We want to sell noodle shops a robot arm that cooks ramen at an open counter. It takes a noodle basket out of the pot, shakes it, tips it over the bowl, ladles broth and lifts smooth lids off from above. Guests sit right in front of it, so it needs a face they can read across the shop, with eyes that light up. Plan on 1,000 a year.

The rating we advertise is 7 kg at the tool flange, with whatever tool or head we put there counted in, and 905 mm from the waist axis to the wrist centre. A full basket or ladle weighs up to 1 kg, and so does a lid. Handles are round grips of 8 to 30 mm or wire stems of 3 to 8 mm. Pots and bowls stand all round, so it must turn at least 150° each way, and do a half turn in 1.5 s with the arm stretched out and fully loaded. Other tools must fit too, so keep the standard flange, ISO 9409-1-31.5-4-M5.

It stands on a steel counter, bolted from below with M12, on no more than 400 x 400 mm without the cable plugs. Keep it under 90 kg with everything it stands on. There's steam and splashing broth all day and the counter gets hosed, so IP65, and no cables or hoses hanging along the arm. It works over open bowls. The controller has its own cabinet: 200 V servo outputs, 24 V, and two cables with 37-pin MIL-DTL-5015 connectors, shell size 28. Air comes at 5 bar in a 4 mm hose. The cell has guard doors, so nobody is near while it moves.

**Design reasoning**

**What the basket asks of the arm**

The arm has to bring a handle to any point, keep it level, tip it about a level axis in any heading, and then face the guests. That takes six axes. With five, the direction of pouring would depend on where the bowl stands.

For the reach I take an upper arm of 445 mm and a forearm of 430 mm, with the forearm's axis 20 mm off the elbow and the shoulder 30 mm in front of the waist: 30 + 445 + √(430² + 20²) = 905 mm. The flange lies 80 mm beyond the wrist centre. The worst static case is the arm stretched out level with 7 kg. From estimated link masses that is about 200 N m at the shoulder (J2) and 78 N m at the elbow (J3). Both figures are still to be tested.

**Forks, belts and hollow joints**

I could hang each link beside the last one, or hold it in a fork. Side by side, the forearm would sit at least 60 + 83 = 143 mm off the upper arm's middle, and some 20 kg beyond the elbow would twist the upper arm with 28 N m. In a fork the load stays central. One cheek holds the reducer. At J2 and J3 the other holds a hollow steel stub with a ball bearing, and the harness goes through the stub. The reducer's bore is less suitable for wires, because at J2 it spins at 252.5 × 100 / 6 = 4,200 rpm, while the stub stands still.

The fork limits folding. The forearm folds fully forward only with its roll axis (J4) near 0 or 180°, and fully back only within 22° of those. The controller must bar the rest.

A motor on the joint's own axis would stick out sideways at J2 and J3, by some 130 mm at the shoulder, and at J4 and J5 it would block the reducer's bore. So the motors sit beside the axes and drive by toothed belts. Slotted motor plates tension the belts. At the waist (J1) the 130 mm motor stands upright beside the axis and drives through 30:48 spur gears, which leaves a 30 mm bore for the harness.

All the reducers are strain wave units with crossed roller outputs. Need against capacity:

- **J1:** a half turn in 1.5 s takes 4π / 1.5² = 5.6 rad/s². With about 18 kg m² stretched out, that is 100 N m against a peak of 216. Repeated without a rest it would exceed the rated 76 N m. With pauses as long as the moves it averages 71, so the controller has to keep such pauses.
- **J2:** a 600 W motor gives 1.91 N m at 3,000 rpm. Through 45/28 × 100 = 160.7 to 1, at 69% efficiency, that is 212 N m for the 200 needed. The reducer takes 281 on average, but its nominal torque is 178, so long work stretched out and fully loaded shortens its life. By how much has to be worked out for a shop's day.
- **J3:** 400 W gives 1.27 × 100 × 0.65, a good 82 N m, for 78.
- **J5, wrist bend:** 16.2 N m rated. It carries 7 kg up to 16.2 / (7 × 9.81) = 0.236 m from the wrist centre, which is 156 mm in front of the flange, or about 10 mm less with the wrist's own weight.
- **J4:** the same load turned sideways is about 16 N m, against 20.
- **J6, flange roll:** a 1 kg basket 0.22 m out along the claw and 0.3 m along its handle is 9.81 × √(0.22² + 0.3²) = 3.6 N m, against 7.

Each axis motor has a holding brake and an absolute encoder. J1, J2, J3 and J5 have stop pins with urethane sleeves, 1 or 2° past their limits. J4 and J6 turn too far for a simple pin, so only software limits them.

**The wrist**

An 86 mm motor in line behind the flange's reducer would fill the wrist housing, which is 80 mm across, and block the way of the tool's lead. I put that motor in the forearm instead. A belt, an 8 mm cross shaft on the J5 axis and a pair of mitre gears take its drive round the bend. At J6's peak the shaft carries 23 / (50 × 0.7) = 0.66 N m. Where a keyseat leaves 6.2 mm, that is 14 MPa. When J5 bends, J6 turns a little with it, so the controller has to compensate.

The tool's wires and a 3 mm vacuum hose make a loop in a box on the forearm's side, then pass through the J5 and J6 reducers. J6 turns ±360°. A slip ring in the tool adapter would also need a rotary union for the vacuum, and both would have to be held against turning through a passage only 8.5 mm wide. Instead the lead is heat-set into a coil of 13 turns, 33 mm across its centre line, inside the tool adapter. At −360° it has unwound to 12 turns and is about 41 mm across outside, in a 42 mm bore. That is close, and the first leads must be cycled before release.

**Castings for closed, forked links**

The links are closed boxes with forks, seats and rooms inside. Milled from solid, the upper arm would start as a block of about 600 × 208 × 162 mm, or 54 kg. Die casting can't form the closed rooms with cores that pull straight out. Sand casting in A356 can, and it suits 1,000 a year. It asks for at least 1.1° of draft, walls of about 6 mm (4 mm on covers) and 2.5 mm of stock on machined faces. Both seats of a fork are finished in one set-up, the smaller through the larger. Strength doesn't set the neck's walls: the upper arm's neck is 123 × 166 mm, so J2's peak of 395 N m bends it with about 4 MPa. The windowed fork above it is weaker. Its stress is still to be worked out, and it should be proof loaded.

Brackets, panels and motor plates are laser cut. Stubs, hubs and pulleys are turned. Gaskets are die-cut silicone. The hood, the cable box and the filter's cover are moulded in PC-ABS. Three of the four bore sleeves are moulded in acetal; the waist's is turned, because a seal runs on it and draft would spoil the fit.

The mounting plate is stainless steel, 350 × 297 × 30 mm. Its M12 threads are blind from both sides: 20 mm of thread needs a hole almost 27 mm deep, so no water gets through. That makes it 24 kg, nearly a third of the total.

**Head and claw**

An 18 mm aluminium plate carries two black discs with green lamps as eyes, a hood over the electronics, two suction cups at its foot and a bought servo gripper. The gripper opens to 32 mm, so a 30 mm grip enters with 1 mm on each side. Vees across the fingers keep handles square. At 140 N and a wet friction of 0.2 the fingers hold 2 × 0.2 × 140 = 56 N along a handle, for a basket of 10 N. The cups lift 24 N each.

**Assembly and service**

The waist drive is built in its gear case and lowered into the base. Shoulder, upper arm, elbow, forearm and wrist follow, with the other reducers, the seals and the belts. The harness is threaded before the J5 motor goes in, because that motor bars the way to the J6 motor's plugs. The adapter goes on before the tool lead, because the coil covers its screws. Most covers close last. Belts and plugs are reached through the side covers and the elbow's cap. The J1 motor comes out downward, so the base must first come off its plate.

**Against the brief**

- 7 kg: to be tested. The margin is about 5% at J2 and J3, so the links must be weighed and the motors' heat in the closed arm worked out first. The head weighs about 3 kg, so head and full basket come to 4 kg.
- 905 mm reach: met.
- Turning 150° each way: met, 170°.
- Half turn in 1.5 s: to be tested; 100 of 216 N m by estimate.
- Basket, ladle and handles: to be tested. The fingers hold the weight by the sum above, but a basket 0.3 m along its handle also twists it in them with 2.9 N m, and shaking adds to that. How much twist the vees can hold needs a sum. There is little room round a 30 mm grip, so the stroke of the new gripper that IP65 calls for (below) must be chosen by how far handles stand off their place.
- 1 kg lid: to be tested on hot, wet lids. The cups pull 48 N for 10 N, but they stand in one line, so a lid has to be taken near its middle or it tips off.
- Face with lit eyes: the eyes are met, with 29 mm green lamps in 114 mm discs. That the face reads across the shop isn't shown, and has to be tried from the far seats.
- Standard flange: met, for tool spigots up to 5 mm long. The collar of the bore sleeve takes up the rest of the 6 mm recess, and must be sunk into its floor to admit longer ones.
- 400 × 400 mm, M12 from below: met, 350 × 315 mm over the sockets, with four threads.
- 90 kg: met by estimate, 78 kg.
- IP65: missed at the gripper and at both ends of the tool adapter, to be tested elsewhere. Each of the six axes has a lip seal, and each cover a gasket, except the filter's, which stands open at its rim and closes no room of the arm. The joints at both ends of the tool adapter have no seal in the model yet, and need one. The bought gripper is the weak spot, since its jaws run in open slots. Before release it must give way to one that is itself rated IP65 and, like this one, keeps hold of a hot basket in a power cut, with no less stroke and grip, which may be heavier and dearer.
- Nothing hanging along the arm: missed in one small place. The vacuum filter stands outside on the forearm, where its short hose tails would lie bare, so it has a cover that comes off with two screws. The cover's rim stays 1 mm off the valve block to let air and water out, and at full fold it passes the upper arm by some 14 mm. Short lamp and gripper leads still show behind the head. Before release they need a removable cover too. Its shape depends on where the new gripper's lead comes out, and the room that it takes when the wrist bends has to be worked out. The model doesn't have these changes yet: it still shows the present gripper and lacks the cover behind the head.
- Open bowls: to be tested. The spur and mitre gears are packed for life with food-grade grease behind seals. The grease in the bought reducers and gripper, and in the harness's braids, has to be checked too.
- Controller and air: met, with two 37-pin shell 28 sockets and a 4 mm inlet at the rear.

design.py (build123d, millimetres) builds the pieces and their assembly, and ends with product, the parts list, where each made piece names the folder of its shop programs. Its other words: bodies: what moves as one, the first standing still; joins: how the copies of a body hold; joints: a tree, each at 0 in the pose drawn; stops: copies that meet at the end of a range; couples: gears, screws, belts and cables; order: each copy with the way it comes from, and how far; show: about six seconds of the product at work; stands: false if it is held, hung or bolted down; mounted: what a wall, door or bench holds; yearly: how many are made in a year; spec: the ratings, loads, sizes and flows of such a product; drives: what moves each axis; tools: tool points with their payload; harnesses: wires and cables with their ends, holds and runs, cut to length. Part 1 of 5:

FILE: design.py
"""Six-axis ramen cooking arm: 7 kg payload, 905 mm wrist reach, with its mounting plate and tool head.

Every link has its own frame: Y lies along its bending axis, Z runs up the link, X points to its front.
Belts and reducers of J2, J3 and J5 are on the -Y side, support bearings and the harness on the +Y side.
An outline is a list of circles (u, v, radius), counter-clockwise, with a band drawn taut round them.
"""
import math
from bisect import bisect
from collections import namedtuple
from contextlib import contextmanager
from functools import cache
from itertools import accumulate

from build123d import *


def oblong(u0, u1, v0, v1, r):
    """A rectangular outline with corners of radius r."""
    return ((u0 + r, v0 + r, r), (u1 - r, v0 + r, r), (u1 - r, v1 - r, r), (u0 + r, v1 - r, r))


def ring(pcd, count, start=0, at=(0, 0)):
    """Points on a bolt circle."""
    turns = [math.radians(start + 360 * k / count) for k in range(count)]
    return [(at[0] + pcd / 2 * math.cos(t), at[1] + pcd / 2 * math.sin(t)) for t in turns]


def grid(us, vs):
    return [(u, v) for u in us for v in vs]


def belt_span(belt):
    """Centre distance at which an endless belt is taut."""
    r1, r2 = (n * belt.pitch / math.tau for n in (belt.driver, belt.driven))
    free = belt.length - math.pi * (r1 + r2)
    return (free + math.sqrt(free**2 - 8 * (r2 - r1) ** 2)) / 4


# ---- Axes
J2_HEIGHT, J2_OFFSET = 395, 30
UPPER_ARM, J4_OFFSET, FOREARM, WRIST = 445, 20, 430, 80
POSE = {"J1": 42, "J2": -54, "J3": 96, "J4": -22, "J5": 51, "J6": 14}  # from the arm upright and facing front
LIMITS = {"J1": (-170, 170), "J2": (-100, 135), "J3": (-136, 153), "J4": (-270, 270), "J5": (-120, 120), "J6": (-360, 360)}
# The forearm folds fully forward only with J4 near 0 or 180, and fully back within 22 of them; the controller bars the rest, and keeps the head off the arm.

# ---- Foundry and fitting allowances
STOCK, SEAT_STOCK = 2.5, 1.5  # on machined faces of castings, and on small seats
DRAFT = math.tan(math.radians(1.1))
WALL, COVER_WALL = 6, 4
GASKET_SHEET, GASKET = 1.2, 1  # as cut, and squeezed by a sixth
PLAY = 0.04  # off a spigot's diameter
TIGHT = 0.01  # interference of a bearing ring
FLOAT = 0.2  # round a support's spigot: its bearing centres it on the reducer's axis before its screws are tightened
LEAD = 0.5  # lead-in chamfer
SEAM = 1.5  # between a fork's cheek and the link in it
RIM = 9  # gasket face round a side pocket
MARK_W, MARK_DEPTH = 2.5, 1.2  # ticks across the back of each joint: lined up, they give the encoder its turn count again
PITCH = {3: 0.5, 4: 0.7, 5: 0.8, 6: 1, 8: 1.25, 9.73: 0.907, 12: 1.75}  # 9.73: G1/8
TAP_DRILL = {3: 2.5, 4: 3.3, 5: 4.2, 6: 5, 8: 6.8, 9.73: 8.8, 12: 10.2}
CLEARANCE = {3: 3.4, 4: 4.5, 5: 5.5, 6: 6.6, 8: 9, 12: 13.5}

# ---- Bought drive units
# Strain wave units with a crossed roller output and a rear flange: flange diameter, thickness, bolt circle, screws and their thread;
# body diameter and its spigot behind the flange; output face height, diameter, bolt circle, screws and thread;
# free bore and hollow shaft; input end behind the flange, its diameter, bolt circle and thread; O-ring bore; turn of the flange's screws.
Reducer = namedtuple("Reducer", "od ft pcd n m body spigot out_z out_d out_pcd out_n out_m bore shaft low in_d in_pcd in_m oring clock", defaults=[0])
SIZE_32 = Reducer(142, 11, 132, 12, 5, 115, 5, 50, 97, 72, 16, 6, 36, 44, 9, 54, 45, 4, 85)
SHORT_32 = SIZE_32._replace(spigot=1, low=4, clock=7.5)  # centred by its body; the belt runs between its screw heads
SIZE_25 = Reducer(112, 9, 102, 12, 4, 90, 5, 40, 76, 57, 16, 5, 29, 35, 11, 42, 35.5, 3, 67)
SIZE_20 = Reducer(95, 8, 86, 8, 4, 75, 3, 36, 62, 46, 8, 4, 21, 26, 14, 34, 27.5, 3, 54)
SIZE_17 = Reducer(78, 6, 71, 8, 3, 60, 3, 24, 50, 36, 8, 3, 18, 22, 6, 34, 27.5, 3, 43)
SIZE_14 = Reducer(70, 6, 64, 8, 3, 58, 3, 22, 54, 47, 8, 3, 13, 16, 34, 22, 0, 0, 38)
# AC servo motors with brake and absolute encoder: frame, length, encoder cap, spigot, bolt circle, screws, thread, flange, shaft and its length
Motor = namedtuple("Motor", "frame length cap spigot pcd n m flange shaft reach side_sockets seal", defaults=[()])
MOTOR_NOSE = 2.5  # height of the spigot
WAIST_MOTOR = Motor(60, 130, 24, 50, 70, 4, 5, 7, 14, 25, True, (14, 24, 6))  # stands under the spur pair: a shaft seal in its nose keeps their grease from its brake and encoder
SHOULDER_MOTOR = WAIST_MOTOR._replace(side_sockets=False, seal=())
ELBOW_MOTOR = Motor(60, 115, 24, 50, 70, 4, 5, 7, 14, 30, False)
WRIST_MOTOR = Motor(40, 100, 24, 30, 46, 2, 4, 4, 8, 19, True)
FLANGE_MOTOR = Motor(40, 86, 24, 30, 46, 2, 4, 4, 8, 19, True)
# Parallel keys by shaft: width and height, length, depth in the shaft and in the hub. Each hub has a set screw on its key and one at right angles.
Key = namedtuple("Key", "w length seat way")
KEYS = {14: Key(5, 20, 3, 2.3), 8: Key(3, 10, 1.8, 1.4)}
KEY_INSET = 0.5  # from the hub's end
HUB_SCREW_L = {3: 4, 4: 5, 5: 6}
SHAFT_FLAT = 0.5  # under the set screw of the hollow mitre gear
# HTD belts: pitch, width, length, teeth of the motor's pulley and of the driven one
Belt = namedtuple("Belt", "pitch width length driver driven")
BELTS = {"J2": Belt(5, 9, 450, 28, 45), "J3": Belt(5, 9, 610, 40, 40), "J4": Belt(3, 6, 300, 40, 50), "J5": Belt(3, 6, 435, 40, 50), "J6": Belt(3, 6, 312, 40, 40)}
HTD = {5: (0.57, 2.2, 3.2, 1.1), 3: (0.38, 1.3, 1.9, 0.8)}  # pitch line over the tips, groove depth, diameter of its bottom, belt's back
HTD_TIP, HTD_FLARE = {5: 0.48, 3: 0.3}, 7  # radius of a pulley tooth's corners, and the angle at which each flank opens
Pulley = namedtuple("Pulley", "pitch teeth bore hub_d hub face flange_d m gap")  # gap: from the motor's face to the hub
LARGE_PULLEY = Pulley(5, 40, 14, 30, 10, 11, 68, 5, 7)
J2_PULLEY = LARGE_PULLEY._replace(teeth=BELTS["J2"].driver, hub=8.5, flange_d=50, gap=3.5)
J2_RELIEF, J2_RELIEF_GAP = 55, 1.5  # milled into the belt cover over that pulley, which ends flush with its shaft: diameter, and room over its flange
SMALL_PULLEY = Pulley(3, 40, 8, 20, 5.5, 7, 42, 3, 4.5)
PULLEY_RECESS = {5: 2, 3: 1.5}  # centres a pulley on a reducer's input end
PULLEY_WEB = {5: 4, 3: 3}
J2_BEARING, J3_BEARING, J5_BEARING, SHAFT_BEARING = (70, 90, 10), (55, 72, 9), (25, 37, 7), (8, 16, 5)  # 6814, 6811, 6805, 688
SEALS = {"J1": (115, 130, 8), "J2": (115, 130, 8), "J3": (90, 105, 8), "J4": (75, 88, 7), "J5": (60, 70, 5), "J6": (58, 68, 5), "sleeve": (34, 45, 7)}
WAVE_STRIP, WAVE_PRESS = 3, 0.2  # width of a wave washer, and how far it is drawn into its seat
GEAR_MODULE, WHEEL_TEETH, PINION_TEETH, GEAR_FACE, BACKLASH = 1.5, 48, 30, 12, 0.06
GEAR_SPAN = GEAR_MODULE * (WHEEL_TEETH + PINION_TEETH) / 2
PINION_HUB, WHEEL_WEB = 8, 7
MITRE_TEETH, MITRE_R, MITRE_TOE, MITRE_BACK, MITRE_SCREW = 20, 15, 0.72, 25, 21  # module 1.5; places from the cones' apex
MITRE_HUB, HOLLOW_HUB, MITRE_PRESS, SHIM = 20, 24, 0.02, 0.5  # the hollow gear is pressed on against a shim, which is picked to set the mesh
# Motor plates: thickness, half length along the slots, slots across and along, their thread and travel each way
MotorPlate = namedtuple("MotorPlate", "t half across along m travel")
LARGE_PLATE, LARGE_PLATE_D = MotorPlate(5, 32, 37, (-10, 10), 4, 1.5), 90
SMALL_PLATE, SMALL_PLATE_W = MotorPlate(4, 22, 28, (-15, -1), 3, 1.5), 68

# ---- Mounting plate and base (frame: on the mounting face, on J1)
PLATE_T, PLATE = 30, oblong(-157, 140, -175, 175, 6)
COUNTER_BOLTS = grid((-127, 110), (-145, 145))  # M12 from under the counter
FOOT, FOOT_T, FOOT_BOLTS = oblong(-123, 123, -123, 123, 20), 14, grid((-102, 102), (-102, 102))
FOOT_DOWELS = grid((70,), (-108, 108))
COLUMN_R, WAIST_D, BASE_H = 109, 210, 191
REAR_BOX, REAR_BOX_H, REAR_FACE = oblong(-154, -20, -85, 85, 12), 156, -149
REAR_WINDOW, REAR_PANEL = oblong(-62, 62, 30, 128, 12), oblong(-74, 74, 18, 140, 8)
PANEL_SCREWS = grid((-68, 68), (26, 79, 132))
POWER_SOCKET, SIGNAL_SOCKET, AIR_INLET, EARTH_STUD = (-32, 66), (32, 66), (-32, 112), (0, 116)
SOCKET_D, SOCKET_FLANGE, SOCKET_HOLES, SOCKET_BACK = 44.5, 51, 39.7, 13  # MIL-DTL-5015 shell 28
SIDE_PAD, SIDE_PAD_H, SIDE_FACE = oblong(-46, 46, 60, 114, 6), 156, 109
SIDE_WINDOW, BATTERY_COVER = oblong(-28, 28, 36, 136, 8), oblong(-39, 39, 26, 146, 6)
BATTERY_SCREWS = grid((-33.5, 33.5), (33, 139))
BATTERY_BOARD, BATTERY_BOARD_Z, BATTERY_BOARD_HOLES = (92, 50), 86, grid((-41, 41), (-20, 20))
CELL_AT, CELL_PEGS = (-26, 14), ((2.75, 6), (49.23, -6))  # AA cell holder on that board
FLOOR_D, FLOOR_OPENING, FLOOR_RECESS, FLOOR_SCREWS = 202, 176, 6, ring(189, 8)
SHEET, PANEL_T, BOARD_T, BOARD_CORNER, SPACER = 2, 3, 1.6, 3, 6
CASE_D, CASE_BOTTOM, CASE_LEDGE, CASE_TOP = 196, 138, 162, 174  # J1 gear case
CASE_SCREWS = ring(176, 8, -135)[:7]
CASE_BOSS, CASE_PAD = 53, oblong(-GEAR_SPAN - 33, -20, -33, 33, 8)
LEDGE_BORE, LEDGE_UNDER, MOTOR_NOTCH = 154, 146, oblong(-115, -50, -48, 48, 10)
GEAR_Z = 150  # lower face of the J1 teeth
PINION_GAP = GEAR_Z - PINION_HUB - CASE_BOTTOM  # from the motor's face to the hub
CASE_TIE = 10  # the harness bracket's leg from the axis
WAIST_FACE_SEAL, STOP_LUG = (CASE_D, 7), 30

# ---- Shoulder (frame: as the base, turned by J1)
SHOULDER_BOTTOM = BASE_H + 1
J2_AT = (J2_OFFSET, J2_HEIGHT)
J2_MOTOR_Z = 272
J2_MOTOR_AT = (J2_OFFSET - math.sqrt(belt_span(BELTS["J2"]) ** 2 - (J2_HEIGHT - J2_MOTOR_Z) ** 2), J2_MOTOR_Z)
# A fork: outline of its cheeks, half gap, pocket floor, gasket face, width of that face, cover screws and their thread
Fork = namedtuple("Fork", "outline gap floor face rim screws m")
SHOULDER_FORK = Fork(((*J2_AT, 83), (*J2_MOTOR_AT, 56)), 102, 111, 117, RIM, 6, 4)
# The bowl's front curves back to a lip under the barrel, and so clears the arm when it leans fully forward.
SHOULDER_BOWL = [(SHOULDER_BOTTOM - STOCK, -106, 106, -105, 105, 2, 2), (205, -107, 105, -108, 108, 2.1, 2.1), (224, -107, 98, -112, 112, 2.3, 2.5), (245, -105, 85, -114, 114, 2.6, 3.4),
                 (275, -100, 57, -114, 114, 3, 6), (295, -95, 47, -114, 114, 3.2, 6), (380, -44, 47, -110, 110, 3.2, 6)]
SADDLE_TOP, SADDLE_BEND, SADDLE_SLOPE, SADDLE_LIP = 308, 15, 45, 274  # the cover's seat: its level, where it turns down and how steeply, and the lip below it
SADDLE_BACK = ((-130, 282), (-68, SADDLE_TOP))
SHOULDER_LUG, LUG_HOLES = oblong(16, 68, 203, 217, 6), grid((27, 57), (210,))  # for the transport bracket
SHOULDER_WINDOW = oblong(-52, 16, 252, 300, 14)
SHOULDER_TIES = ((0, 295), (22, 321))
# The saddle cover lines the slot under the barrel, and shuts the driver's way to the J1 output screws. Places from its bend
SADDLE_T, SADDLE_HALF, SADDLE_DECK, SADDLE_APRON, SADDLE_HOLE = 1.5, 88, 76, 44, 82
DECK_SCREWS, APRON_SCREWS = grid((-70,), (-60, 0, 60)), grid((10, 34), (-52, 52))
# A cover: its height, how far inside the outline its flat top begins, the draft of its wall; the metal under a screw's head, its counterbore and its boss.
# A tapered one falls by so many degrees toward its tail, and has levels: (share of the height, inset at the hub, inset at the tail).
Dome = namedtuple("Dome", "height reach draft seat well boss taper levels", defaults=[0, ()])
SHOULDER_DOME = Dome(31, 44, 2, 4, 10, 13.5, 2.6, ((0.06, 0.3, 0.5), (0.2, 0.9, 1.8), (0.42, 3, 6.5), (0.65, 10, 15), (0.85, 22, 23), (0.96, 34, 29), (1, 44, 35)))

# ---- Upper arm (frame: on J2)
BARREL_R = 81
J3_AT = (0, UPPER_ARM)
J3_MOTOR_AT = (0, UPPER_ARM - belt_span(BELTS["J3"]))
ARM_FORK = Fork(((*J3_AT, 69), (*J3_MOTOR_AT, 56)), 78, 87, 104, RIM, 6, 4)
NECK = [(20, -66, 64, -92, 92, 4), (90, -62, 61, -87, 87, 4), (170, -62, 61, -83, 83, 4), (235, -63, 63, -87, 87, 3.6), (320, -52, 52, -72, 72, 3)]
CROTCH, CROTCH_R = 287, 55  # bottom of the fork, and the radius of its corners
RAMPS, RAMP_R, RAMP_WALL = (-96, 41), 24, 5  # two plane slopes, measured from J3, clear the forearm when it folds back and forward
CHEEK_RELIEF = oblong(-86, 86, 293, 362, 14), ((-35, 8.5), (-66, -0.5))  # in the cheeks' rear edges, for the corners of a rolled forearm
ARM_WINDOW, ARM_TIE = oblong(-30, 30, 210, 272, 16), (8, 318)
NECK_SCREWS, NECK_SEAT = grid((40,), (122, 178)), 77  # blanked fixing points for a user's hose
ARM_DOME = Dome(34, 42, 2, 8, 10, 16)

# ---- Elbow (frame: on J3)
ELBOW_R, ELBOW_CROWN, ELBOW_HALF, ELBOW_FRONT, ELBOW_TOP, J4_SEAT = 64, 72, 60, 105, -76, 88
ELBOW_ENDS, ELBOW_COLLAR = (-8, 43), 57  # centres of the body's two round ends, and the radius of its collar round J4
J4_AT = (-J4_OFFSET, 0)
J4_MOTOR_X = -J4_OFFSET - belt_span(BELTS["J4"])
J4_MOTOR_Z = 57
ELBOW_OPENINGS = (oblong(-32, 34, -44, 9, 6), oblong(-32, 8, -20, 39, 5.5), oblong(-30, 30, 62, 78, 7.5))
ELBOW_TIE, LOOP_TIE, ELBOW_EARTH = (5, 24), (-29, -14), (41, -8)
ELBOW_FACE_SEAL = (100, 4.5)
POST_W, POST_L, POST_H = 12, 16, 46  # carry the J4 motor plate
CAP = tuple((0, z, ELBOW_HALF - 1) for z in ELBOW_ENDS)
CAP_DOME = Dome(60, 44, 3, 8, 10, 16)

# ---- Forearm (frame: on J4, level with J3)
FOREARM_ROOT, FOREARM_CROTCH = ELBOW_FRONT + 1, 365
CROTCH_RELIEF = ((31.5, 0), (43, 7.5), (90, 9))  # from the middle, and depth: the fork's floor falls away, so that the nose cap clears it at the J5 stop
J5_AT = (0, FOREARM)
J5_MOTOR_AT, J6_MOTOR_AT = (0, FOREARM - belt_span(BELTS["J5"])), (0, FOREARM - belt_span(BELTS["J6"]))
FOREARM_BODY = ((*J5_AT, 48), (-26, 335, 30), (-48, 113.5, 10), (48, 113.5, 10), (26, 335, 30))
FOREARM_FORK = Fork((*FOREARM_BODY[:2], (-36, 130, 22), (36, 130, 22), FOREARM_BODY[4]), 38, 45, 54, 8, 8, 3)
FOREARM_WINDOWS = (oblong(-38, 38, 150, 296, 12), oblong(-22, 22, 230, 357, 4.5))
FOREARM_TIE = (7, 205)
FOREARM_PLUG = 56  # driver's way to the J4 output screws
FOREARM_DOME = Dome(15, 14, 2, 4, 10, 14)
TOOL_LEAD_AT, GROMMET_HOLE = (27, 350), 14  # passes the tool lead's plug
HOOD_WALL, PILLAR, PILLAR_STUD = 2.5, 50, 8  # wall of the cable box and the hood, and the hexagon pillars that hold them
CABLE_BOX, CABLE_BOX_SCREWS = oblong(-41, 41, 335, 452, 8), ((-32, 344), (4, 344), (-25, 443.5), (25, 443.5))
CABLE_BOX_H = PILLAR - GASKET + HOOD_WALL
BOX_GLANDS, GLAND_HOLE = grid((24,), (16, 38)), 10  # spare ways for a user's leads, in the box's lower end
BOX_SEAT = ((-32, 344, 8), (32, 344, 8), (*CABLE_BOX_SCREWS[3], 5), (*CABLE_BOX_SCREWS[2], 5))  # where it lies on the cover's flat top
BOX_OPENING = ((*TOOL_LEAD_AT, 9.5), (20, 400, 10), (*J5_AT, 13), (-10, 385, 10))
VALVE_W, VALVE_L = 46, 128
VALVE_Z, VALVE_SCREWS, VALVE_WINDOW = 230, tuple(grid((-19, 19), (172, 288))), oblong(-15, 15, 181, 281, 6)
HOSES = {"air": 4, "vacuum": 3}
VALVE_PORTS = {"air": (7, 16), "vacuum": (-7, -6), "plug": (7, 0)}  # from the block's middle
VALVE_T, FILTER_PORTS, EXHAUST_PORT = 4, grid((-3,), (-41, 43)), (9, -18)  # the vacuum passes a filter outside, between two elbows
FITTING_HIGH, FITTING_REACH, FILTER_HOSE = 9.5, 15, 6
FILTER_COVER, FILTER_COVER_H, FILTER_FEET = oblong(-19, 19, -52, 54, 6.5), 20.5, ((0, -70), (0, 70))  # from the valve block's middle
FILTER_GAP, FILTER_TAB = 1, 2  # under the cover's rim, and thickness of the tabs that lead to its feet
FILTER_SCREWS = tuple((u, VALVE_Z + v) for u, v in FILTER_FEET)

# ---- Wrist (frame: on the wrist centre)
WRIST_R, NOSE_R, J6_SEAT = 40, 36, 45
HUB_SEAT, HUB_FLANGE, HUB_D, HUB_SPIGOT, HUB_SCREWS = 28.5, 8.5, 61, 44, ring(52.5, 4, 45)
HUB_START, HUB_END, HUB_WEB = MITRE_BACK + 1, 49, 5
NOSE_CAP_D, NOSE_CAP_END, NOSE_CAP_SCREW = 73, 72, 59
# The tool lead turns the corner between the mitre gears in the closed head of the wrist sleeve; places from the wrist centre
GUIDE_END, GUIDE_FLAT, GUIDE_SOCKET = 9.5, 10.4, 12.6
GUIDE_HEAD = ((0, 0, 9), (4.4, GUIDE_FLAT - 3.4, 3.4), (-4.4, GUIDE_FLAT - 3.4, 3.4))
SLEEVE_END, SLEEVE_BORE, SLEEVE_RING, SLEEVE_STEP = 6.5, 8.5, (10, 1.5), (10.3, 7.6, 1.9)  # flange sleeve; its O-ring, and the diameter, start and width of that ring's seat
SLEEVE_DRAFT, SLEEVE_PRESS = 0.55, 0.1
FLANGE_BOSS, FLANGE_RECESS, FLANGE_PCD = 40, 20, 31.5  # ISO 9409-1-31.5-4-M5

# The driven side of a joint: reducer, seal, web under the screw heads, hole in that web
Seat = namedtuple("Seat", "size seal web hole")
SEATS = {"J1": Seat(SIZE_32, SEALS["J1"], 9, 56), "J2": Seat(SHORT_32, SEALS["J2"], 9, 56), "J3": Seat(SIZE_25, SEALS["J3"], 8, 44), "J4": Seat(SIZE_20, SEALS["J4"], 8, 36), "J5": Seat(SIZE_17, SEALS["J5"], 6, 24)}
# Wave washers: thickness, waves, fitted and free height, and their force in N when fitted
Wave = namedtuple("Wave", "t waves fitted free force")
# The support side: bearing, wave washer, lip seal (it runs on the spigot), flange and its thickness, bolt circle, bore for the harness
Stub = namedtuple("Stub", "bearing wave seal flange t pcd bore")
J2_STUB = Stub(J2_BEARING, Wave(0.8, 4, 2.5, 5.5, 170), SEALS["J3"], 108, 5, 99, 60)
J3_STUB = Stub(J3_BEARING, Wave(0.7, 4, 2.5, 4.5, 150), (72, 84, 7), 88, 5, 80, 46)
J5_CAP = Stub(J5_BEARING, Wave(0.4, 3, 1.5, 3, 65), (65, 75, 5), 79, 5.5, 72, 33)
SEAL_GAP, BEARING_LEDGE = 2.5, 3.5  # between a stub's seal and its bearing; metal behind the wave washer
# Stops: radius and angle of the pin, its shank and tip, urethane sleeve and its length, degrees past the controller's limit
# They hold a drive's peak torque with 25 MPa or less on the sleeve. After a crash at speed, pin and sleeve are changed.
Stop = namedtuple("Stop", "r angle shank pin pad length past")
STOPS = {"J1": Stop(81, 22.5, 16, 10, 16, 16, 1), "J2": Stop(66.5, 205, 21, 12, 20, 20, 1), "J3": Stop(53, 225, 17, 10, 16, 16, 1), "J5": Stop(25.5, 90, 6, 6, 9, 10, 2)}
STOP_HEAD, STOP_SCREW, STOP_EAR = 8, 17, 5.5  # flange of the J2 and J3 pins: thickness, its two M5 from the pin, radius round them

# ---- Harness brackets: foot, leg, screws from the bend
TIE_T, TIE_FOOT_W, TIE_LEG_W, TIE_SCREWS = 1.5, 28, 16, (-8, 8)
DEEP_TIE, LONG_TIE, SHORT_TIE, LOW_TIE = (28, 80, 22), (28, 47, 22), (14, 26, 8), (14, 21, 8)

# ---- Tool head (frame: on the tool flange; X down, Y to the claw, Z to the guests)
ADAPTER_L, ADAPTER_D, ADAPTER_BORE, ADAPTER_FLANGE, ADAPTER_WEB = 109, 48, 42, 76, 8
ADAPTER_SCREWS, ADAPTER_FLANGE_T = ring(63, 4, 45), 7
# The tool lead's coil in the adapter takes up J6: centre-line diameter, turns, pitch, start, and the rise of the half turn that leads from each end to the axis
Coil = namedtuple("Coil", "d turns pitch start tail")
TOOL_COIL = Coil(33, 13, 6, 24, 28)
CLAW_T = 6
HEAD_BACK = ADAPTER_L + CLAW_T
HEAD_T, HEAD_TOP, HEAD_BOTTOM, HEAD_HALF = 18, -160, 92, 47
HEAD_FRONT = HEAD_BACK + HEAD_T
PANE, PANE_T = oblong(-153, -95, -41, 41, 5), 2
HOOD_L, HOOD_W, HOOD_H, HOOD_NOTCH, HOOD_BOSS = 180, 76, 66, (32, 9, 6), 7.6
HOOD = oblong(-HOOD_L / 2, HOOD_L / 2, -HOOD_W / 2, HOOD_W / 2, 5.5)
HOOD_SCREWS = grid((-80, 62), (-28, 28))  # from behind
DISC_D, DISC_T, DISC_X, DISC_Y, LAMP_Y, DISC_SCREW_Y = 114, 10, -72, 108, 86, 122
LAMP_HOLE, LAMP_BACK = 22.3, 42  # IEC 60947-5-1 panel hole
BAR_T, BAR_W, BAR_STEM, BAR_SCREWS = 4, 46, 78, grid((-31, 31), (HEAD_BACK + 11,))
LEAD_HOLE, LEAD_HOLES = 8, ((-72, -14), (-72, 14), (54, 12))
CUP_Y, GALLERY_X = 24, 76
TOOL_BOARD, TOOL_BOARD_X, TOOL_BOARD_HOLES = (42, 62), -43, grid((-16.5, 16.5), (-26.5, 26.5))
HEAD_HOLE, HEAD_TIE = 16, 5
CLAW_DROOP, CLAW_RISE, CLAW_ROOT = 22, 17, 96  # the claw's slope, how far its middle line passes above the flange's axis, and where its fingers begin
GRIPPER_W, GRIPPER_L, GRIPPER_H, GRIPPER_SCREWS = 66, 56, 26, grid((-42, -22), (6.5, 19.5))
JAW_W, JAW_L, JAW_H, JAW_X, JAW_STROKE = 14, 30, 10, 23, 16
RACK_MODULE, RACK_PINION, RACK_Y, RACK_FACE = 0.6, 16, -14, 4  # inside the gripper
RACK_R = RACK_MODULE * RACK_PINION / 2
FINGER_T, FINGER_SCREWS = 8, (8, 24)
FINGER = ((8, -7, 7), (56, -4, 20), (134, -8, 17), (90, 3, 26), (50, 8, 26), (13, 19, 12))  # along it from the gripper, and up
FINGER_WINDOWS = (((19, 19, 5), (44, 17, 9)), ((77, 10, 13), (104, 6, 10)))
FINGER_VEES = ((58, 4), (124, 2))  # place and depth of the grooves for grips of 8 to 30 and stems of 3 to 8


# ======================================================================== Shapes
def link_section(slope, x, y0, y1, z0, z1, *fullness):
    """The outline across X at x: y0 to y1 wide, z0 to z1 high. fullness: 2 an ellipse, 3 full, 6 nearly square; at the back and the front, if they differ. Both halves lean in by slope, the draft."""
    y, half, edges = (y0 + y1) / 2, (y1 - y0) / 2, []
    for high in (z1, z0):
        lean = min(slope * abs(high), 0.6 * half)
        turns = [(k * math.pi / 400, fullness[-(k < 200)]) for k in range(401)]
        rise = [abs(math.sin(t)) ** (2 / n) if 0 < k < 400 else 0 for k, (t, n) in enumerate(turns)]
        fine = [Vector(x, y + (half - lean * r) * math.copysign(abs(math.cos(t)) ** (2 / n), math.cos(t)), high * r) for (t, n), r in zip(turns, rise)]
        run = [0, *accumulate((b - a).length for a, b in zip(fine, fine[1:]))]
        spots = [(bisect(run, s := run[-1] * k / 12) - 1, s) for k in range(1, 12)]
        points = [fine[0], *(fine[i] + (fine[i + 1] - fine[i]) * ((s - run[i]) / (run[i + 1] - run[i])) for i, s in spots), fine[-1]]
        ways = [Vector(0, -lean, way * high).normalized() * (run[-1] / 12) for way in (1, -1)]
        edges.append(Edge.make_spline(points, ways, parameters=list(range(13)), scale=False))
    return Wire(edges)


def even(rows):
    """Rows at even steps, on curves that pass through the given ones and never overshoot them: a loft through uneven sections bulges."""
    steps = [math.hypot(b[0] - a[0], max(abs(v - u) for u, v in zip(a[1:5], b[1:5]))) for a, b in zip(rows, rows[1:])]
    rates = [[(v - u) / h for u, v in zip(a, b)] for a, b, h in zip(rows, rows[1:], steps)]
    slopes = [rates[0], *([2 * p * q / (p + q) if p * q > 0 else 0 for p, q in zip(a, b)] for a, b in zip(rates, rates[1:])), rates[-1]]
    out, count = [], min(max(round(sum(steps) / 15), 20), 40)
    for i in range(count):
        s, k = i * sum(steps) / (count - 1), 0
        while k < len(steps) - 1 and s > steps[k]:
            s, k = s - steps[k], k + 1
        t, h = s / steps[k], steps[k]
        r = [(1 + 2 * t) * (1 - t) ** 2 * a + t * (1 - t) ** 2 * h * p + t * t * (3 - 2 * t) * b + t * t * (t - 1) * h * q for a, b, p, q in zip(rows[k], rows[k + 1], slopes[k], slopes[k + 1])]
        out.append(r)
    return out


def body(rows, wall=0, draft=1.5):
    """A smooth solid up a link through rows (level, back, front, side, side, fullness). With wall: the room inside, open at both ends."""
    if wall:
        near = [(rows[max(k - 1, 0)], rows[min(k + 1, len(rows) - 1)]) for k in range(len(rows))]
        past = {rows[0]: -1, rows[-1]: 1}
        rows = [(r[0] + past.get(r, 0), *(r[i] - wall * math.hypot(1, (b[i] - a[i]) / (b[0] - a[0])) * (-1) ** i for i in range(1, 5)), *r[5:]) for r, (a, b) in zip(rows, near)]
    rows = even(rows)
    near = [(rows[max(k - 1, 0)], rows[min(k + 1, len(rows) - 1)]) for k in range(len(rows))]
    steep = [min(math.hypot(1, max(abs(b[1] - a[1]), abs(b[2] - a[2])) / (b[0] - a[0])), 4) for a, b in near]
    return Solid.make_loft([ALONG_LINK * link_section(math.tan(math.radians(draft)) * s, *r) for r, s in zip(rows, steep)])


STANDING = (Align.CENTER, Align.CENTER, Align.MIN)
HANGING = (Align.CENTER, Align.CENTER, Align.MAX)
ALONG_LINK = Plane((0, 0, 0), (0, 0, 1), (0, 1, 0))  # rows run up the link and part in its middle plane


def sense(way):
    return 1 if way[0] == "+" else -1


def plan(way, level):
    """The plane across an axis at that coordinate; its u and v are the two other axes in their order."""
    return {"X": Plane.YZ.offset(level), "Y": Plane.XZ.offset(-level), "Z": Plane.XY.offset(level)}[way[-1]]


def outward(way):
    return Vector(*(sense(way) * (axis == way[1]) for axis in "XYZ"))


def on(way, level, at=(0, 0), turn=0):
    """A place on the face that looks along way: z points out of it, x lies at turn from the plan's u."""
    flat, t = plan(way, level), math.radians(turn)
    return Plane(flat.from_local_coords(tuple(at)), flat.x_dir * math.cos(t) + flat.y_dir * math.sin(t), outward(way)).location


def hull(outline, inset=0):
    """The wire of an outline, drawn inset inside it."""
    circles = [(Vector(u, v), r - inset) for u, v, r in outline]
    if len(circles) == 1:
        return Wire.make_circle(circles[0][1], Plane(circles[0][0]))
    turns = [math.atan2((b - a).Y, (b - a).X) - math.acos((r - s) / (b - a).length) for (a, r), (b, s) in zip(circles, circles[1:] + circles[:1])]
    spot = lambda circle, t: circle[0] + Vector(math.cos(t), math.sin(t)) * circle[1]
    edges = []
    for k, circle in enumerate(circles):
        start = turns[k - 1]
        end = start + (turns[k] - start) % math.tau
        edges.append(Edge.make_three_point_arc(spot(circle, start), spot(circle, (start + end) / 2), spot(circle, end)))
        edges.append(Edge.make_line(spot(circle, end), spot(circles[(k + 1) % len(circles)], end)))
    return Wire(edges)


def pillow(way, outline, levels, ruled=False):
    """A loft through an outline at levels (coordinate, inset)."""
    return Solid.make_loft([plan(way, level) * hull(outline, inset) for level, inset in levels], ruled)


def prism(way, outline, start, end, inset=0):
    return Solid.extrude(plan(way, start) * Face(hull(outline, inset)), outward("+" + way[-1]) * (end - start))


def softened(solid, way, levels, radius):
    """The solid with the edges that lie at those levels rounded."""
    k = "XYZ".index(way[-1])
    flat = lambda edge, level: all(abs(tuple(edge @ t)[k] - level) < 1e-4 for t in (0, 0.5, 1))
    return solid.fillet(radius, [e for e in solid.edges() if any(flat(e, level) for level in levels)]) if radius else solid


def pad(way, outline, start, end, edge=0, inset=0):
    """An outline drawn with draft from start to end, where its edge is rounded."""
    return softened(pillow(way, outline, [(start, inset), (end, inset + DRAFT * abs(end - start))], True), way, [end], edge)


def yoke(outline, half, edge=0, inset=0):
    """An outline drawn to both sides of a link's middle plane, with draft."""
    return softened(pillow("Y", outline, [(-half, inset), (0, inset - DRAFT * half), (half, inset)], True), "Y", [-half, half], edge)


def blended(first, second, radius):
    """Two solids as one, with a fillet where they meet."""
    both = (first + second).solid()
    return both.fillet(radius, new_edges(first, second, combined=both))


def spindle(place, profile, radius=0):
    """A solid of revolution about a place's z through (diameter, z), with its corners rounded."""
    corners = [(0, 0, profile[0][1]), *[(d / 2, 0, z) for d, z in profile if d], (0, 0, profile[-1][1])]
    face = Face(Wire.make_polygon(corners))
    if radius:
        face = face.fillet_2d(radius, [v for v in face.vertices() if v.X > 1e-6])
    return place * Solid.revolve(face, 360, Axis.Z)


def disc(d, at=(0, 0)):
    return ((*at, d / 2),)


def round_rim(outline, inset, count):
    """Evenly spaced points on a gasket face, to both sides of the first arc's middle."""
    wire = hull(outline, inset)
    middle = wire.edges()[0].length / 2 / wire.length
    return [tuple(wire @ ((middle + (k + 0.5) / count) % 1))[:2] for k in range(count)]


def stop_point(joint, at=(0, 0)):
    return ring(2 * STOPS[joint].r, 1, STOPS[joint].angle, at)


# ======================================================================== Machined features
# Each one cuts the piece that is being built, and is noted with its sizes for the piece's programs.
# way: the side that the tool comes from; top: the coordinate of the face that it starts in.
FEATURES, TILTS = [], [0]


@contextmanager
def tilted(angle):
    """Features that are cut with the piece turned about Y, on an angle plate; their places are those of the turned piece."""
    TILTS.append(angle)
    yield
    TILTS.pop()


def feature(kind, solids, **sizes):
    FEATURES.append(dict(kind=kind, tilt=TILTS[-1], **sizes))
    add([Rot(0, -TILTS[-1], 0) * solid for solid in (solids if isinstance(solids, list) else [solids])], mode=Mode.SUBTRACT)


def face_off(way, top, outline, band=0, stock=2 * STOCK):
    """A flat face over an outline; band: only a rim so wide has metal."""
    feature("face", prism(way, outline, top, top + sense(way) * stock, -4), way=way, top=top, outline=outline, band=band, stock=stock)


def pocket(way, top, outline, depth, inset=0, cored=0, through=False):
    """cored: how deep it is open already."""
    solid = prism(way, outline, top + sense(way) * 0.01, top - sense(way) * depth, inset)
    feature("pocket", solid, way=way, top=top, outline=tuple((u, v, r - inset) for u, v, r in outline), depth=depth, cored=cored, through=through)


def bore(way, top, at, d, depth, cored=0, fit=False, in_line=False):
    """cored: the diameter that is open already. A fit is H7 and has a lead-in; in_line: it is finished through the seat that faces it."""
    mouth = [(d + 2 * LEAD, 0), (d, -LEAD)] if fit else [(d, 0)]
    feature("bore", spindle(on(way, top, at), [*mouth, (d, -depth)]), way=way, top=top, at=at, d=d, depth=depth, cored=cored, fit=fit, in_line=in_line)


def contour(way, top, outline, depth, stock=2 * STOCK):
    """The outside of a flange or plate."""
    end = top - sense(way) * depth
    feature("contour", prism(way, outline, top, end, -stock) - prism(way, outline, top, end), way=way, top=top, outline=outline, depth=depth, stock=stock)


def drilled(way, top, points, d, depth):
    solids = [spindle(on(way, top, p), [(d, 0), (d, -depth), (0, -depth - 0.3 * d)]) for p in points]
    feature("drill", solids, way=way, top=top, points=points, d=d, depth=depth)


def counterbored(way, top, points, d, depth):
    feature("counterbore", [spindle(on(way, top, p), [(d, 0), (d, -depth)]) for p in points], way=way, top=top, points=points, d=d, depth=depth)


def reamed(way, top, points, d, depth):
    """H7, or a little under where a pin is pressed in."""
    pilot = round(d) - 0.2
    solids = [spindle(on(way, top, p), [(d, 0), (d, -depth), (pilot, -depth), (pilot, -depth - 1), (0, -depth - 1 - 0.3 * pilot)]) for p in points]
    feature("ream", solids, way=way, top=top, points=points, d=d, pilot=pilot, depth=depth)


def tapped(way, top, points, m, depth, through=False):
    """depth: of the full thread, or of the wall that it goes through."""
    core, depth = TAP_DRILL[m], depth + 2 * PITCH[m] * through
    hole = depth + (0 if through else 2 * PITCH[m])
    profile = [(m, 0), (m, -depth), (core, -depth), *([] if through else [(core, -hole)]), (0, -hole - 0.3 * core)]
    feature("tap", [spindle(on(way, top, p), profile) for p in points], way=way, top=top, points=points, m=m, depth=depth, hole=hole)


def slotted(way, top, ends, width, depth):
    """A straight slot as wide as its cutter."""
    feature("slot", prism(way, [(*p, width / 2) for p in ends], top, top - sense(way) * depth), way=way, top=top, ends=ends, width=width, depth=depth)


def vee(way, top, ends, depth):
    """A straight groove of 90 degrees."""
    start, end = (plan(way, top).from_local_coords(p) for p in ends)
    down = outward(way) * -depth
    aside = down.cross((end - start).normalized())
    feature("vee", Solid.extrude(Face(Wire.make_polygon([start - aside, start + down, start + aside])), end - start), way=way, top=top, ends=ends, depth=depth)


def broken(way, top, outline):
    """The edge round a face is chamfered."""
    flank = lambda *levels: pillow(way, outline, [(top - sense(way) * depth, inset) for depth, inset in levels], True)
    feature("edge", flank((0, -4 - LEAD), (LEAD + 1.9, -2.1)) - flank((0, LEAD), (LEAD + 3, -3)), way=way, top=top, outline=outline)


def zero_mark(back, *ends):
    """A tick in a link's back, which lies so far behind its frame."""
    slotted("-X", -back - 1, ends, MARK_W, MARK_DEPTH + 1)


def keyseat(shaft, hub):
    """On +X, for a hub that begins at that height."""
    key, start = KEYS[shaft], hub + KEY_INSET
    slotted("+X", shaft / 2, [(0, start + key.w / 2), (0, start + key.length - key.w / 2)], key.w, key.seat)


def keyway(shaft, length):
    """Through a hub's bore, on +X."""
    key = KEYS[shaft]
    add(Pos(0, -key.w / 2) * Solid.make_box(shaft / 2 + key.way, key.w, length), mode=Mode.SUBTRACT)


def ring_groove(d, root, start, width):
    """Turned into a diameter, for an O-ring."""
    feature("ring groove", prism("Z", disc(d + 1), start, start + width) - prism("Z", disc(root), start, start + width), root=root, start=start, width=width)


def stop_groove(way, top, joint, hand):
    """The arc in which a joint's stop pin runs; hand: how the pin's angle in it goes with the joint's."""
    stop = STOPS[joint]
    width, depth = stop.pad + 1, stop.length + 1
    spare = stop.past - math.degrees(0.5 / stop.r)
    low, high = sorted(stop.angle + hand * limit for limit in LIMITS[joint])
    with BuildSketch(plan(way, top), mode=Mode.PRIVATE) as arc:
        with BuildLine(mode=Mode.PRIVATE) as path:
            CenterArc((0, 0), stop.r, low - spare, high - low + 2 * spare)
        SlotArc(path.wire(), width)
    solid = Solid.extrude(arc.sketch.face(), outward(way) * -depth)
    feature("groove", solid, way=way, top=top, r=stop.r, start=low - spare, end=high + spare, width=width, depth=depth)


def output_seat(way, end, face, joint, cored=True):
    """Where a link bolts to a reducer's output: seal seat, room for the body, pilot, web and screw holes."""
    size, seal, web, hole = SEATS[joint]
    inward, depth, middle = -sense(way), abs(end - face), (0, 0)
    bore(way, end, middle, size.body + 4, depth - 2, cored=hole - 2 * STOCK)
    bore(way, end, middle, seal[1], seal[2], cored=size.body + 4, fit=True)
    bore(way, face - 2 * inward, middle, size.out_d, 2, cored=hole - 2 * STOCK, fit=True)
    bore(way, face, middle, hole, web + STOCK, cored=hole - 2 * STOCK, fit=True)
    drilled(way, face, ring(size.out_pcd, size.out_n, 180 / size.out_n), CLEARANCE[size.out_m], web + STOCK)
    if cored:  # the screw heads' seat is faced from behind, through the web's hole
        d, level = size.out_pcd + 2 * size.out_m + 1, face + inward * web
        feature("back face", spindle(on(way, level), [(d, 0), (d, -4)]), way=way, top=level, d=d, depth=4, hole=hole)


def turned(outside, inside=(), edge=0.3, sharp=()):
    """A piece revolved about z: (diameter, z) rising along z, outside and in the bore. Square edges are broken."""
    inside = inside or [(0, outside[0][1]), (0, outside[-1][1])]
    loop = [Vector(d / 2, z) for d, z in [*outside, *reversed(inside)]]
    corners = []
    for before, here, after in zip(loop[-1:] + loop[:-1], loop, loop[1:] + loop[:1]):
        come, go = (here - before).normalized(), (after - here).normalized()
        corners.append([here - come * edge, here + go * edge] if here.X and come.cross(go).Z > 0.99 and (2 * here.X, here.Y) not in sharp else [here])
    chain = lambda part: [(round(2 * p.X, 3), round(p.Y, 3)) for corner in part for p in corner]
    FEATURES.append(dict(kind="turn", outside=chain(corners[: len(outside)]), inside=chain(corners[len(outside) :])[::-1]))
    revolve(Face(Wire.make_polygon([(p.X, 0, p.Y) for corner in corners for p in corner])), Axis.Z)


def blanked(flat, t, angle=0, beyond=-500):
    """A sheet piece from its flat. With an angle it is bent up along y, from x = 0 on and from y = beyond on."""
    face = flat.face()
    FEATURES.append(dict(kind="sheet", flat=face, t=t, angle=angle))
    if not angle:
        return extrude(face, t, dir=(0, 0, 1))
    zone = bend_allowance(t, angle)
    strip = lambda x0, x1: Face(Wire.make_polygon([(x0, beyond), (x1, beyond), (x1, 500), (x0, 500)]))
    across = (face & strip(0, zone)).faces()[0].bounding_box()
    FEATURES[-1]["span"] = across.min.Y, across.max.Y
    extrude((face - strip(0, 500)).faces()[0], t, dir=(0, 0, 1))
    root = Face(Wire.make_polygon([(0, across.min.Y, 0), (0, across.max.Y, 0), (0, across.max.Y, t), (0, across.min.Y, t)]))
    revolve(root, Axis((0, 0, t + bend_radius(t)), (0, -1, 0)), angle)
    add(bent_leg(t, angle) * Pos(-zone, 0, 0) * Solid.extrude((face & strip(zone, 500)).faces()[0], (0, 0, t)))


def bend_radius(t):
    return t if t < 5 else 1.5 * t


def bend_allowance(t, angle):
    return math.radians(angle) * (bend_radius(t) + 0.38 * t)


def bent_leg(t, angle):
    """Where a bent leg begins: x along it, z through it from the outside of the bend."""
    return Pos(0, 0, t + bend_radius(t)) * Rot(0, -angle, 0) * Pos(0, 0, -t - bend_radius(t))


def pierced(points, d):
    """Round holes in the sketch that is being drawn."""
    add([Face(hull(disc(d, p))) for p in points], mode=Mode.SUBTRACT)


# ======================================================================== Castings
# Each is its form (what the pattern moulds), less its core, less what is machined.
def side_pockets(fork):
    """The two cheek pockets as cast."""
    return [pad("Y", fork.outline, k * (fork.face + 2 * STOCK), k * (fork.floor + STOCK), 3, fork.rim + STOCK) for k in (1, -1)]


def cover_screws(fork):
    return round_rim(fork.outline, fork.rim / 2, fork.screws)


def plate_screws(plate, at):
    """Tapped holes under a motor plate whose slots run up the link."""
    return grid((at[0] - plate.across, at[0] + plate.across), [at[1] + v for v in plate.along])


def machine_fork(fork, at, size, stub, m):
    """Gasket faces, pockets, the reducer's seat in one cheek and the support's in the other: the smaller is finished through the larger."""
    wall, support = fork.floor - fork.gap, stub.seal[0] + FLOAT
    for way in ("-Y", "+Y"):
        face_off(way, sense(way) * fork.face, fork.outline, band=fork.rim + 2 * STOCK)
        pocket(way, sense(way) * fork.face, fork.outline, fork.face - fork.floor, fork.rim, cored=fork.face - fork.floor - STOCK)
        tapped(way, sense(way) * fork.face, cover_screws(fork), fork.m, 2 * fork.m + 1)
    bore("-Y", -fork.floor, at, size.body, wall + 1, fit=True, in_line=size.body < support)
    tapped("-Y", -fork.floor, ring(size.pcd, size.n, 180 / size.n + size.clock, at), size.m, wall, through=True)
    bore("+Y", fork.floor, at, support, wall + 1, fit=True, in_line=support < size.body)
    tapped("+Y", fork.floor, ring(stub.pcd, 6, 0, at), m, wall, through=True)


def stop_seat(joint, fork, at):
    """The stop pin goes through the support's cheek, and its flange is screwed to it."""
    wall, pin = fork.floor - fork.gap, stop_point(joint, at)[0]
    bore("+Y", fork.floor, pin, STOPS[joint].shank, wall + 1, fit=True)
    tapped("+Y", fork.floor, ring(2 * STOP_SCREW, 2, STOPS[joint].angle + 90, pin), 5, wall, through=True)


def motor_window(fork, at):
    """A 60 mm motor goes through the driven cheek, and its plate is screwed to it."""
    wall = fork.floor - fork.gap
    pocket("-Y", -fork.floor, oblong(at[0] - 31.5, at[0] + 31.5, at[1] - 32, at[1] + 32, 8), wall + 1, through=True)
    tapped("-Y", -fork.floor, plate_screws(LARGE_PLATE, at), LARGE_PLATE.m, wall, through=True)


@cache
def base_form():
    with BuildPart() as form:
        add(pad("Z", FOOT, -STOCK, FOOT_T, 5))
        add(pad("Z", disc(2 * COLUMN_R), -STOCK, BASE_H + STOCK))
        fillet([e for e in form.edges() if abs(e.center().Z - FOOT_T) < 0.01 and e.length > math.pi * COLUMN_R], 4.5)
        add(pad("Z", REAR_BOX, -STOCK, REAR_BOX_H, 8))
        add(pad("Z", SIDE_PAD, -STOCK, SIDE_PAD_H, 2.5))
    return form.part


@cache
def base_core():
    lip, room, seat = 17, 2 * (COLUMN_R - WALL), CASE_D - 2 * STOCK
    with BuildPart() as core:
        add(spindle(Location(), [(FLOOR_OPENING - 1, -25), (FLOOR_OPENING + 1, lip), (room - 1, lip), (room - 6, LEDGE_UNDER), (LEDGE_BORE, LEDGE_UNDER),
                                 (LEDGE_BORE, CASE_LEDGE + STOCK), (seat, CASE_LEDGE + STOCK), (seat - 2, BASE_H + 25)], 3))
        add(pad("Z", oblong(REAR_FACE + 10.5, -20, -78, 78, 12), 8, REAR_BOX_H - WALL, 3) - prism("Z", disc(room), LEDGE_UNDER - 1, BASE_H) - prism("Z", disc(room + 8), 0, lip + 1))
        add(prism("Z", MOTOR_NOTCH, LEDGE_UNDER - 10, CASE_LEDGE + STOCK + 1) & prism("Z", disc(CASE_D + 1), 0, BASE_H))
        add(prism("Z", oblong(-36, 36, 60, SIDE_FACE - 8, 4), lip + 4, LEDGE_UNDER - 2))
        add(prism("Z", disc(STOP_LUG, *stop_point("J1")), LEDGE_UNDER, CASE_LEDGE + STOCK), mode=Mode.SUBTRACT)
    return core.part


def make_base():
    with BuildPart() as base:
        add(base_form())
        add(base_core(), mode=Mode.SUBTRACT)
        face_off("-Z", 0, oblong(-154, 123, -123, 123, 20))
        bore("-Z", 0, (0, 0), FLOOR_D + 1, FLOOR_RECESS, cored=FLOOR_OPENING - 2)
        pocket("-Z", FLOOR_RECESS, oblong(-GEAR_SPAN - 31, -GEAR_SPAN, -31.5, 31.5, 5.5), 13, through=True)  # the J1 motor comes out downward
        tapped("-Z", FLOOR_RECESS, FLOOR_SCREWS, 4, 7)
        drilled("-Z", 0, FOOT_BOLTS, CLEARANCE[12], FOOT_T + 1)
        reamed("-Z", 0, FOOT_DOWELS, 8.02, 8)
        face_off("+Z", BASE_H, disc(2 * COLUMN_R - 6), band=12)
        broken("+Z", BASE_H, disc(WAIST_D))
        bore("+Z", BASE_H, (0, 0), CASE_D, BASE_H - CASE_LEDGE, cored=2 * STOPS["J1"].r - STOP_LUG, fit=True)
        bore("+Z", CASE_LEDGE, *stop_point("J1"), STOPS["J1"].shank, CASE_LEDGE - LEDGE_UNDER + 1, fit=True)
        tapped("+Z", CASE_LEDGE, CASE_SCREWS, 8, CASE_LEDGE - LEDGE_UNDER, through=True)
        face_off("-X", REAR_FACE, oblong(-85, 85, 0, REAR_BOX_H, 4), stock=6)
        pocket("-X", REAR_FACE, REAR_WINDOW, 14, through=True)
        tapped("-X", REAR_FACE, PANEL_SCREWS, 4, 7.2)
        zero_mark(COLUMN_R - DRAFT * BASE_H, (0, BASE_H + 2), (0, BASE_H - 6))
        pocket("+Y", SIDE_FACE + 6, oblong(-60, 60, 24, SIDE_PAD_H + 14, 12), 6)
        pocket("+Y", SIDE_FACE, SIDE_WINDOW, 10, through=True)
        tapped("+Y", SIDE_FACE, BATTERY_SCREWS, 4, 7.5)
    return base.part


@cache
def gear_case_form():
    with BuildPart() as form:
        add(pad("Z", disc(CASE_D + 2 * STOCK), CASE_TOP + STOCK, CASE_LEDGE - STOCK))
        add(pad("Z", disc(2 * CASE_BOSS), CASE_LEDGE, CASE_BOTTOM - STOCK))
        add(pad("Z", CASE_PAD, CASE_LEDGE, CASE_BOTTOM - STOCK))
    return form.part


def gear_case_core():
    return softened(pillow("Z", disc(76), [(GEAR_Z, 0.6), (CASE_TOP + STOCK, 0), (CASE_TOP + 25, 0.6)], True), "Z", [GEAR_Z], 3)

def make_gear_case():
    """Carries the J1 reducer above and its motor below, and holds the grease of the spur pair."""
    size, motor, middle, pinion = SIZE_32, WAIST_MOTOR, (0, 0), (-GEAR_SPAN, 0)
    with BuildPart() as case:
        add(gear_case_form())
        add(gear_case_core(), mode=Mode.SUBTRACT)
        face_off("+Z", CASE_TOP, disc(CASE_D))
        contour("+Z", CASE_TOP, disc(CASE_D - 0.2), CASE_TOP - CASE_LEDGE + STOCK + 1)
        bore("+Z", CASE_TOP, middle, 80, CASE_TOP - GEAR_Z + 3)
        bore("+Z", CASE_TOP, middle, size.body, size.spigot + 0.5, cored=80, fit=True)
        bore("+Z", GEAR_Z - 3, middle, 38, 4)
        tapped("+Z", CASE_TOP, ring(size.pcd, size.n, 180 / size.n), size.m, 11)
        drilled("+Z", CASE_TOP, CASE_SCREWS, CLEARANCE[8], 15)
        bore("+Z", CASE_TOP, *stop_point("J1"), STOPS["J1"].shank, CASE_TOP - CASE_LEDGE + STOCK + 1, fit=True)
        face_off("-Z", CASE_BOTTOM, oblong(-92, CASE_BOSS, -CASE_BOSS, CASE_BOSS, 20))
        ledge = dict(r=87, start=-148, end=148, width=26, depth=STOCK)  # lies on the base's ledge
        with BuildSketch(Plane.XY.offset(CASE_LEDGE - STOCK), mode=Mode.PRIVATE) as seat:
            with BuildLine(mode=Mode.PRIVATE) as path:
                CenterArc(middle, ledge["r"], ledge["start"], ledge["end"] - ledge["start"])
            SlotArc(path.wire(), ledge["width"])
        feature("groove", Solid.extrude(seat.sketch.face(), (0, 0, STOCK)), way="-Z", top=CASE_LEDGE - STOCK, **ledge)
        bore("-Z", CASE_LEDGE - STOCK, *stop_point("J1"), STOP_LUG + 6, STOCK)
        bore("-Z", CASE_BOTTOM, pinion, motor.spigot, motor.reach + 1, fit=True)
        bore("-Z", CASE_BOTTOM, middle, *SEALS["sleeve"][1:], fit=True)
        tapped("-Z", CASE_BOTTOM, ring(motor.pcd, motor.n, 45, pinion), motor.m, 9)
        tapped("-Z", CASE_BOTTOM, grid((CASE_TIE + 2 * TIE_T + DEEP_TIE[2],), TIE_SCREWS), 4, 6)
    return case.part


def saddle_face(drop=0, close=500):
    """The fork's floor as cast, in side view; drop: so far under the cover's seat. It is closed at the height given."""
    slope = math.tan(math.radians(SADDLE_SLOPE))
    bend, top, lip = SADDLE_BEND - drop * math.tan(math.radians(SADDLE_SLOPE / 2)), SADDLE_TOP - drop, SADDLE_LIP - max(drop, 0)
    line = [*[(x, z - drop) for x, z in SADDLE_BACK], (bend, top), (bend + (top - lip) / slope, lip), (130, lip - 4)]
    face = Face(Wire.make_polygon([(x, 0, z) for x, z in [*line, (line[-1][0], close), (line[0][0], close)]]))
    return face.fillet_2d(6, [v for v in face.vertices() if abs(v.X) < 100])


@cache
def shoulder_gap():
    half = SHOULDER_FORK.gap
    return softened(Solid.extrude(Pos(0, -half, 0) * saddle_face(-SEAT_STOCK), (0, 2 * half, 0)), "Y", [-half, half], 4)


@cache
def shoulder_form():
    with BuildPart() as form:
        add(blended(body(SHOULDER_BOWL), yoke(SHOULDER_FORK.outline, SHOULDER_FORK.face + STOCK), 4))
        add(yoke(SHOULDER_LUG, SHOULDER_FORK.face + STOCK))
        add(side_pockets(SHOULDER_FORK), mode=Mode.SUBTRACT)
    return form.part


@cache
def shoulder_core():
    half, seat = SHOULDER_FORK.gap, SEATS["J1"]
    face = CASE_TOP + seat.size.out_z
    with BuildPart() as core:
        add(body(SHOULDER_BOWL, WALL))
        add(yoke(SHOULDER_FORK.outline, SHOULDER_FORK.face, inset=WALL))
        add(Solid.extrude(Pos(0, -half, 0) * saddle_face(WALL - 1, 150), (0, 2 * half, 0)), mode=Mode.INTERSECT)
        tower, floor = seat.size.body + 4 + 2 * WALL, SHOULDER_BOTTOM + STOPS["J1"].length + WALL
        add(spindle(Location(), [(300, 140), (300, floor), (tower, floor), (tower, face + seat.web + 1.5)], 4), mode=Mode.SUBTRACT)
        add(spindle(Location(), [(seat.size.body - 1, SHOULDER_BOTTOM - 30), (seat.size.body - 1, face - 4), (seat.hole - 2 * STOCK, face - 4), (seat.hole - 2 * STOCK, face + 20)], 3))
        add(prism("Z", disc(SADDLE_HOLE), 260, 330))
        add(shoulder_gap())
    return core.part


SADDLE_TANGENT = (bend_radius(SADDLE_T) - GASKET) * math.tan(math.radians(SADDLE_SLOPE / 2))  # from the seat's ridge to where the cover's bend begins
DECK = Pos(SADDLE_BEND - SADDLE_TANGENT, 0, SADDLE_TOP)
APRON = Pos(SADDLE_BEND, 0, SADDLE_TOP) * Rot(0, SADDLE_SLOPE, 0) * Pos(SADDLE_TANGENT, 0, 0)


def saddle_seat():
    """The two faces under the saddle cover, with their tapped holes."""
    for frame, angle, start, end, points in ((DECK, 0, -SADDLE_DECK - 16, 14, DECK_SCREWS), (APRON, -SADDLE_SLOPE, -14, SADDLE_APRON + 1, APRON_SCREWS)):
        x, _, z = (Rot(0, angle, 0) * frame).position
        with tilted(angle):
            pocket("+Z", z + 4, oblong(x + start, x + end, -SADDLE_HALF - 1, SADDLE_HALF + 1, 6.5), 4)
            tapped("+Z", z, [(x + u, v) for u, v in points], 4, WALL, through=True)


def make_shoulder():
    fork = SHOULDER_FORK
    wall = fork.floor - fork.gap
    with BuildPart() as shoulder:
        add(shoulder_form())
        add(shoulder_core(), mode=Mode.SUBTRACT)
        face_off("-Z", SHOULDER_BOTTOM, oblong(-106, 106, -125, 125, 60))
        broken("-Z", SHOULDER_BOTTOM, disc(WAIST_D))
        output_seat("-Z", SHOULDER_BOTTOM, CASE_TOP + SIZE_32.out_z, "J1")
        stop_groove("-Z", SHOULDER_BOTTOM, "J1", -1)
        machine_fork(fork, J2_AT, SHORT_32, J2_STUB, 4)
        saddle_seat()
        motor_window(fork, J2_MOTOR_AT)
        for way in ("-Y", "+Y"):
            face_off(way, sense(way) * fork.face, SHOULDER_LUG)
            tapped(way, sense(way) * fork.face, LUG_HOLES, 6, 10)
        pocket("+Y", fork.floor, SHOULDER_WINDOW, wall + 1, through=True)
        (x0, z0), (x1, z1) = SHOULDER_TIES
        ties = grid([x0 + v for v in TIE_SCREWS], (z0 + 2 * TIE_T + LONG_TIE[2],)) + grid((x1 + 2 * TIE_T + LOW_TIE[2],), [z1 + v for v in TIE_SCREWS])
        tapped("+Y", fork.floor, ties, 4, 5.6)
        stop_seat("J2", fork, J2_AT)
        zero_mark(-SHOULDER_BOWL[0][1], (0, SHOULDER_BOTTOM - 2), (0, SHOULDER_BOTTOM + 6))
        zero_mark(57.5, (2 - fork.gap, J2_HEIGHT), (-6 - fork.gap, J2_HEIGHT))
    return shoulder.part


@cache
def arm_gap(wall=0, side=0):
    """The round-bottomed slot of the elbow fork, or the metal round it."""
    half = ARM_FORK.gap + side
    return prism("X", oblong(-half, half, CROTCH - wall, 580, CROTCH_R + wall), -90, 90)


def arm_ramps(wall=0):
    """The room that the forearm takes at each J3 stop, or the metal behind it."""
    half, ramps = ARM_FORK.gap - 0.5 + wall, []
    for limit, slope in zip(LIMITS["J3"], RAMPS):
        folded = Pos(0, 0, UPPER_ARM) * Rot(0, limit + math.copysign(STOPS["J3"].past, limit), 0)
        across = sorted((slope + math.copysign(wall, slope), slope - math.copysign(90, slope)))
        ramps.append(folded * prism("Z", oblong(*across, -half, half, RAMP_R + wall), ELBOW_R, FOREARM_CROTCH))
    return ramps if wall else [*ramps, pillow("X", *CHEEK_RELIEF, True)]


@cache
def upper_arm_form():
    half = SHOULDER_FORK.gap - SEAM + STOCK
    with BuildPart() as form:
        with BuildSketch(mode=Mode.PRIVATE) as crowned:
            Polygon((0, half), (-BARREL_R, half), (-BARREL_R - DRAFT * half, 0), (-BARREL_R, -half), (0, -half), align=None)
            fillet(crowned.vertices().sort_by(Axis.X)[0], 300)
        barrel = revolve(Rot(0, -90, 0) * crowned.sketch.face(), Axis.Y, mode=Mode.PRIVATE)
        add(blended(blended(body(NECK), barrel, 9), yoke(ARM_FORK.outline, ARM_FORK.face + STOCK), 14))
        add(side_pockets(ARM_FORK), mode=Mode.SUBTRACT)
    return form.part


def seat_depth(stub):
    """From a barrel's end to the ledge behind seal, bearing and wave washer."""
    return stub.seal[2] + SEAL_GAP + stub.bearing[2] + stub.wave.fitted


def end_wall(fork, stub):
    """Where the wall begins that holds them, and the stop's groove."""
    return fork.gap - SEAM - seat_depth(stub) - BEARING_LEDGE


def barrel_core(joint, fork, stub, radius):
    """The room in a barrel, with the cored seats of its reducer and its bearing, and their prints. The wall thickens toward the risers."""
    size, _, web, hole = SEATS[joint]
    end, face, room = fork.gap - SEAM, fork.floor + size.ft - size.out_z, 2 * (radius - WALL)
    return spindle(on("+Y", 0), [(size.body - 1, -end - 28), (size.body - 1, -face - 4), (hole - 2 * STOCK, -face - 4), (hole - 2 * STOCK, web + 1.5 - face),
                                 (room - 4, web + 1.5 - face), (room + 1, 0), (room - 1, end_wall(fork, stub)), (stub.bearing[1] - 12, end_wall(fork, stub)), (stub.bearing[1] - 12, end + 28)], 3)


def machine_barrel(joint, fork, stub, radius):
    size, end = SEATS[joint].size, fork.gap - SEAM
    face_off("-Y", -end, disc(2 * radius), band=radius - size.body / 2 + 2)
    output_seat("-Y", -end, size.out_z - size.ft - fork.floor, joint)
    face_off("+Y", end, disc(2 * radius))
    bore("+Y", end, (0, 0), stub.bearing[1] - 6, seat_depth(stub) + BEARING_LEDGE + 1, cored=stub.bearing[1] - 12)
    mouth = stub.seal[2] + SEAL_GAP - LEAD
    bore("+Y", end, (0, 0), stub.seal[0] + 4, mouth, cored=stub.bearing[1] - 6)
    bore("+Y", end, (0, 0), *stub.seal[1:], cored=stub.seal[0] + 4, fit=True)
    bore("+Y", end - mouth, (0, 0), stub.bearing[1], seat_depth(stub) - mouth, cored=stub.bearing[1] - 6, fit=True)  # the outer ring slides
    stop_groove("+Y", end, joint, 1)
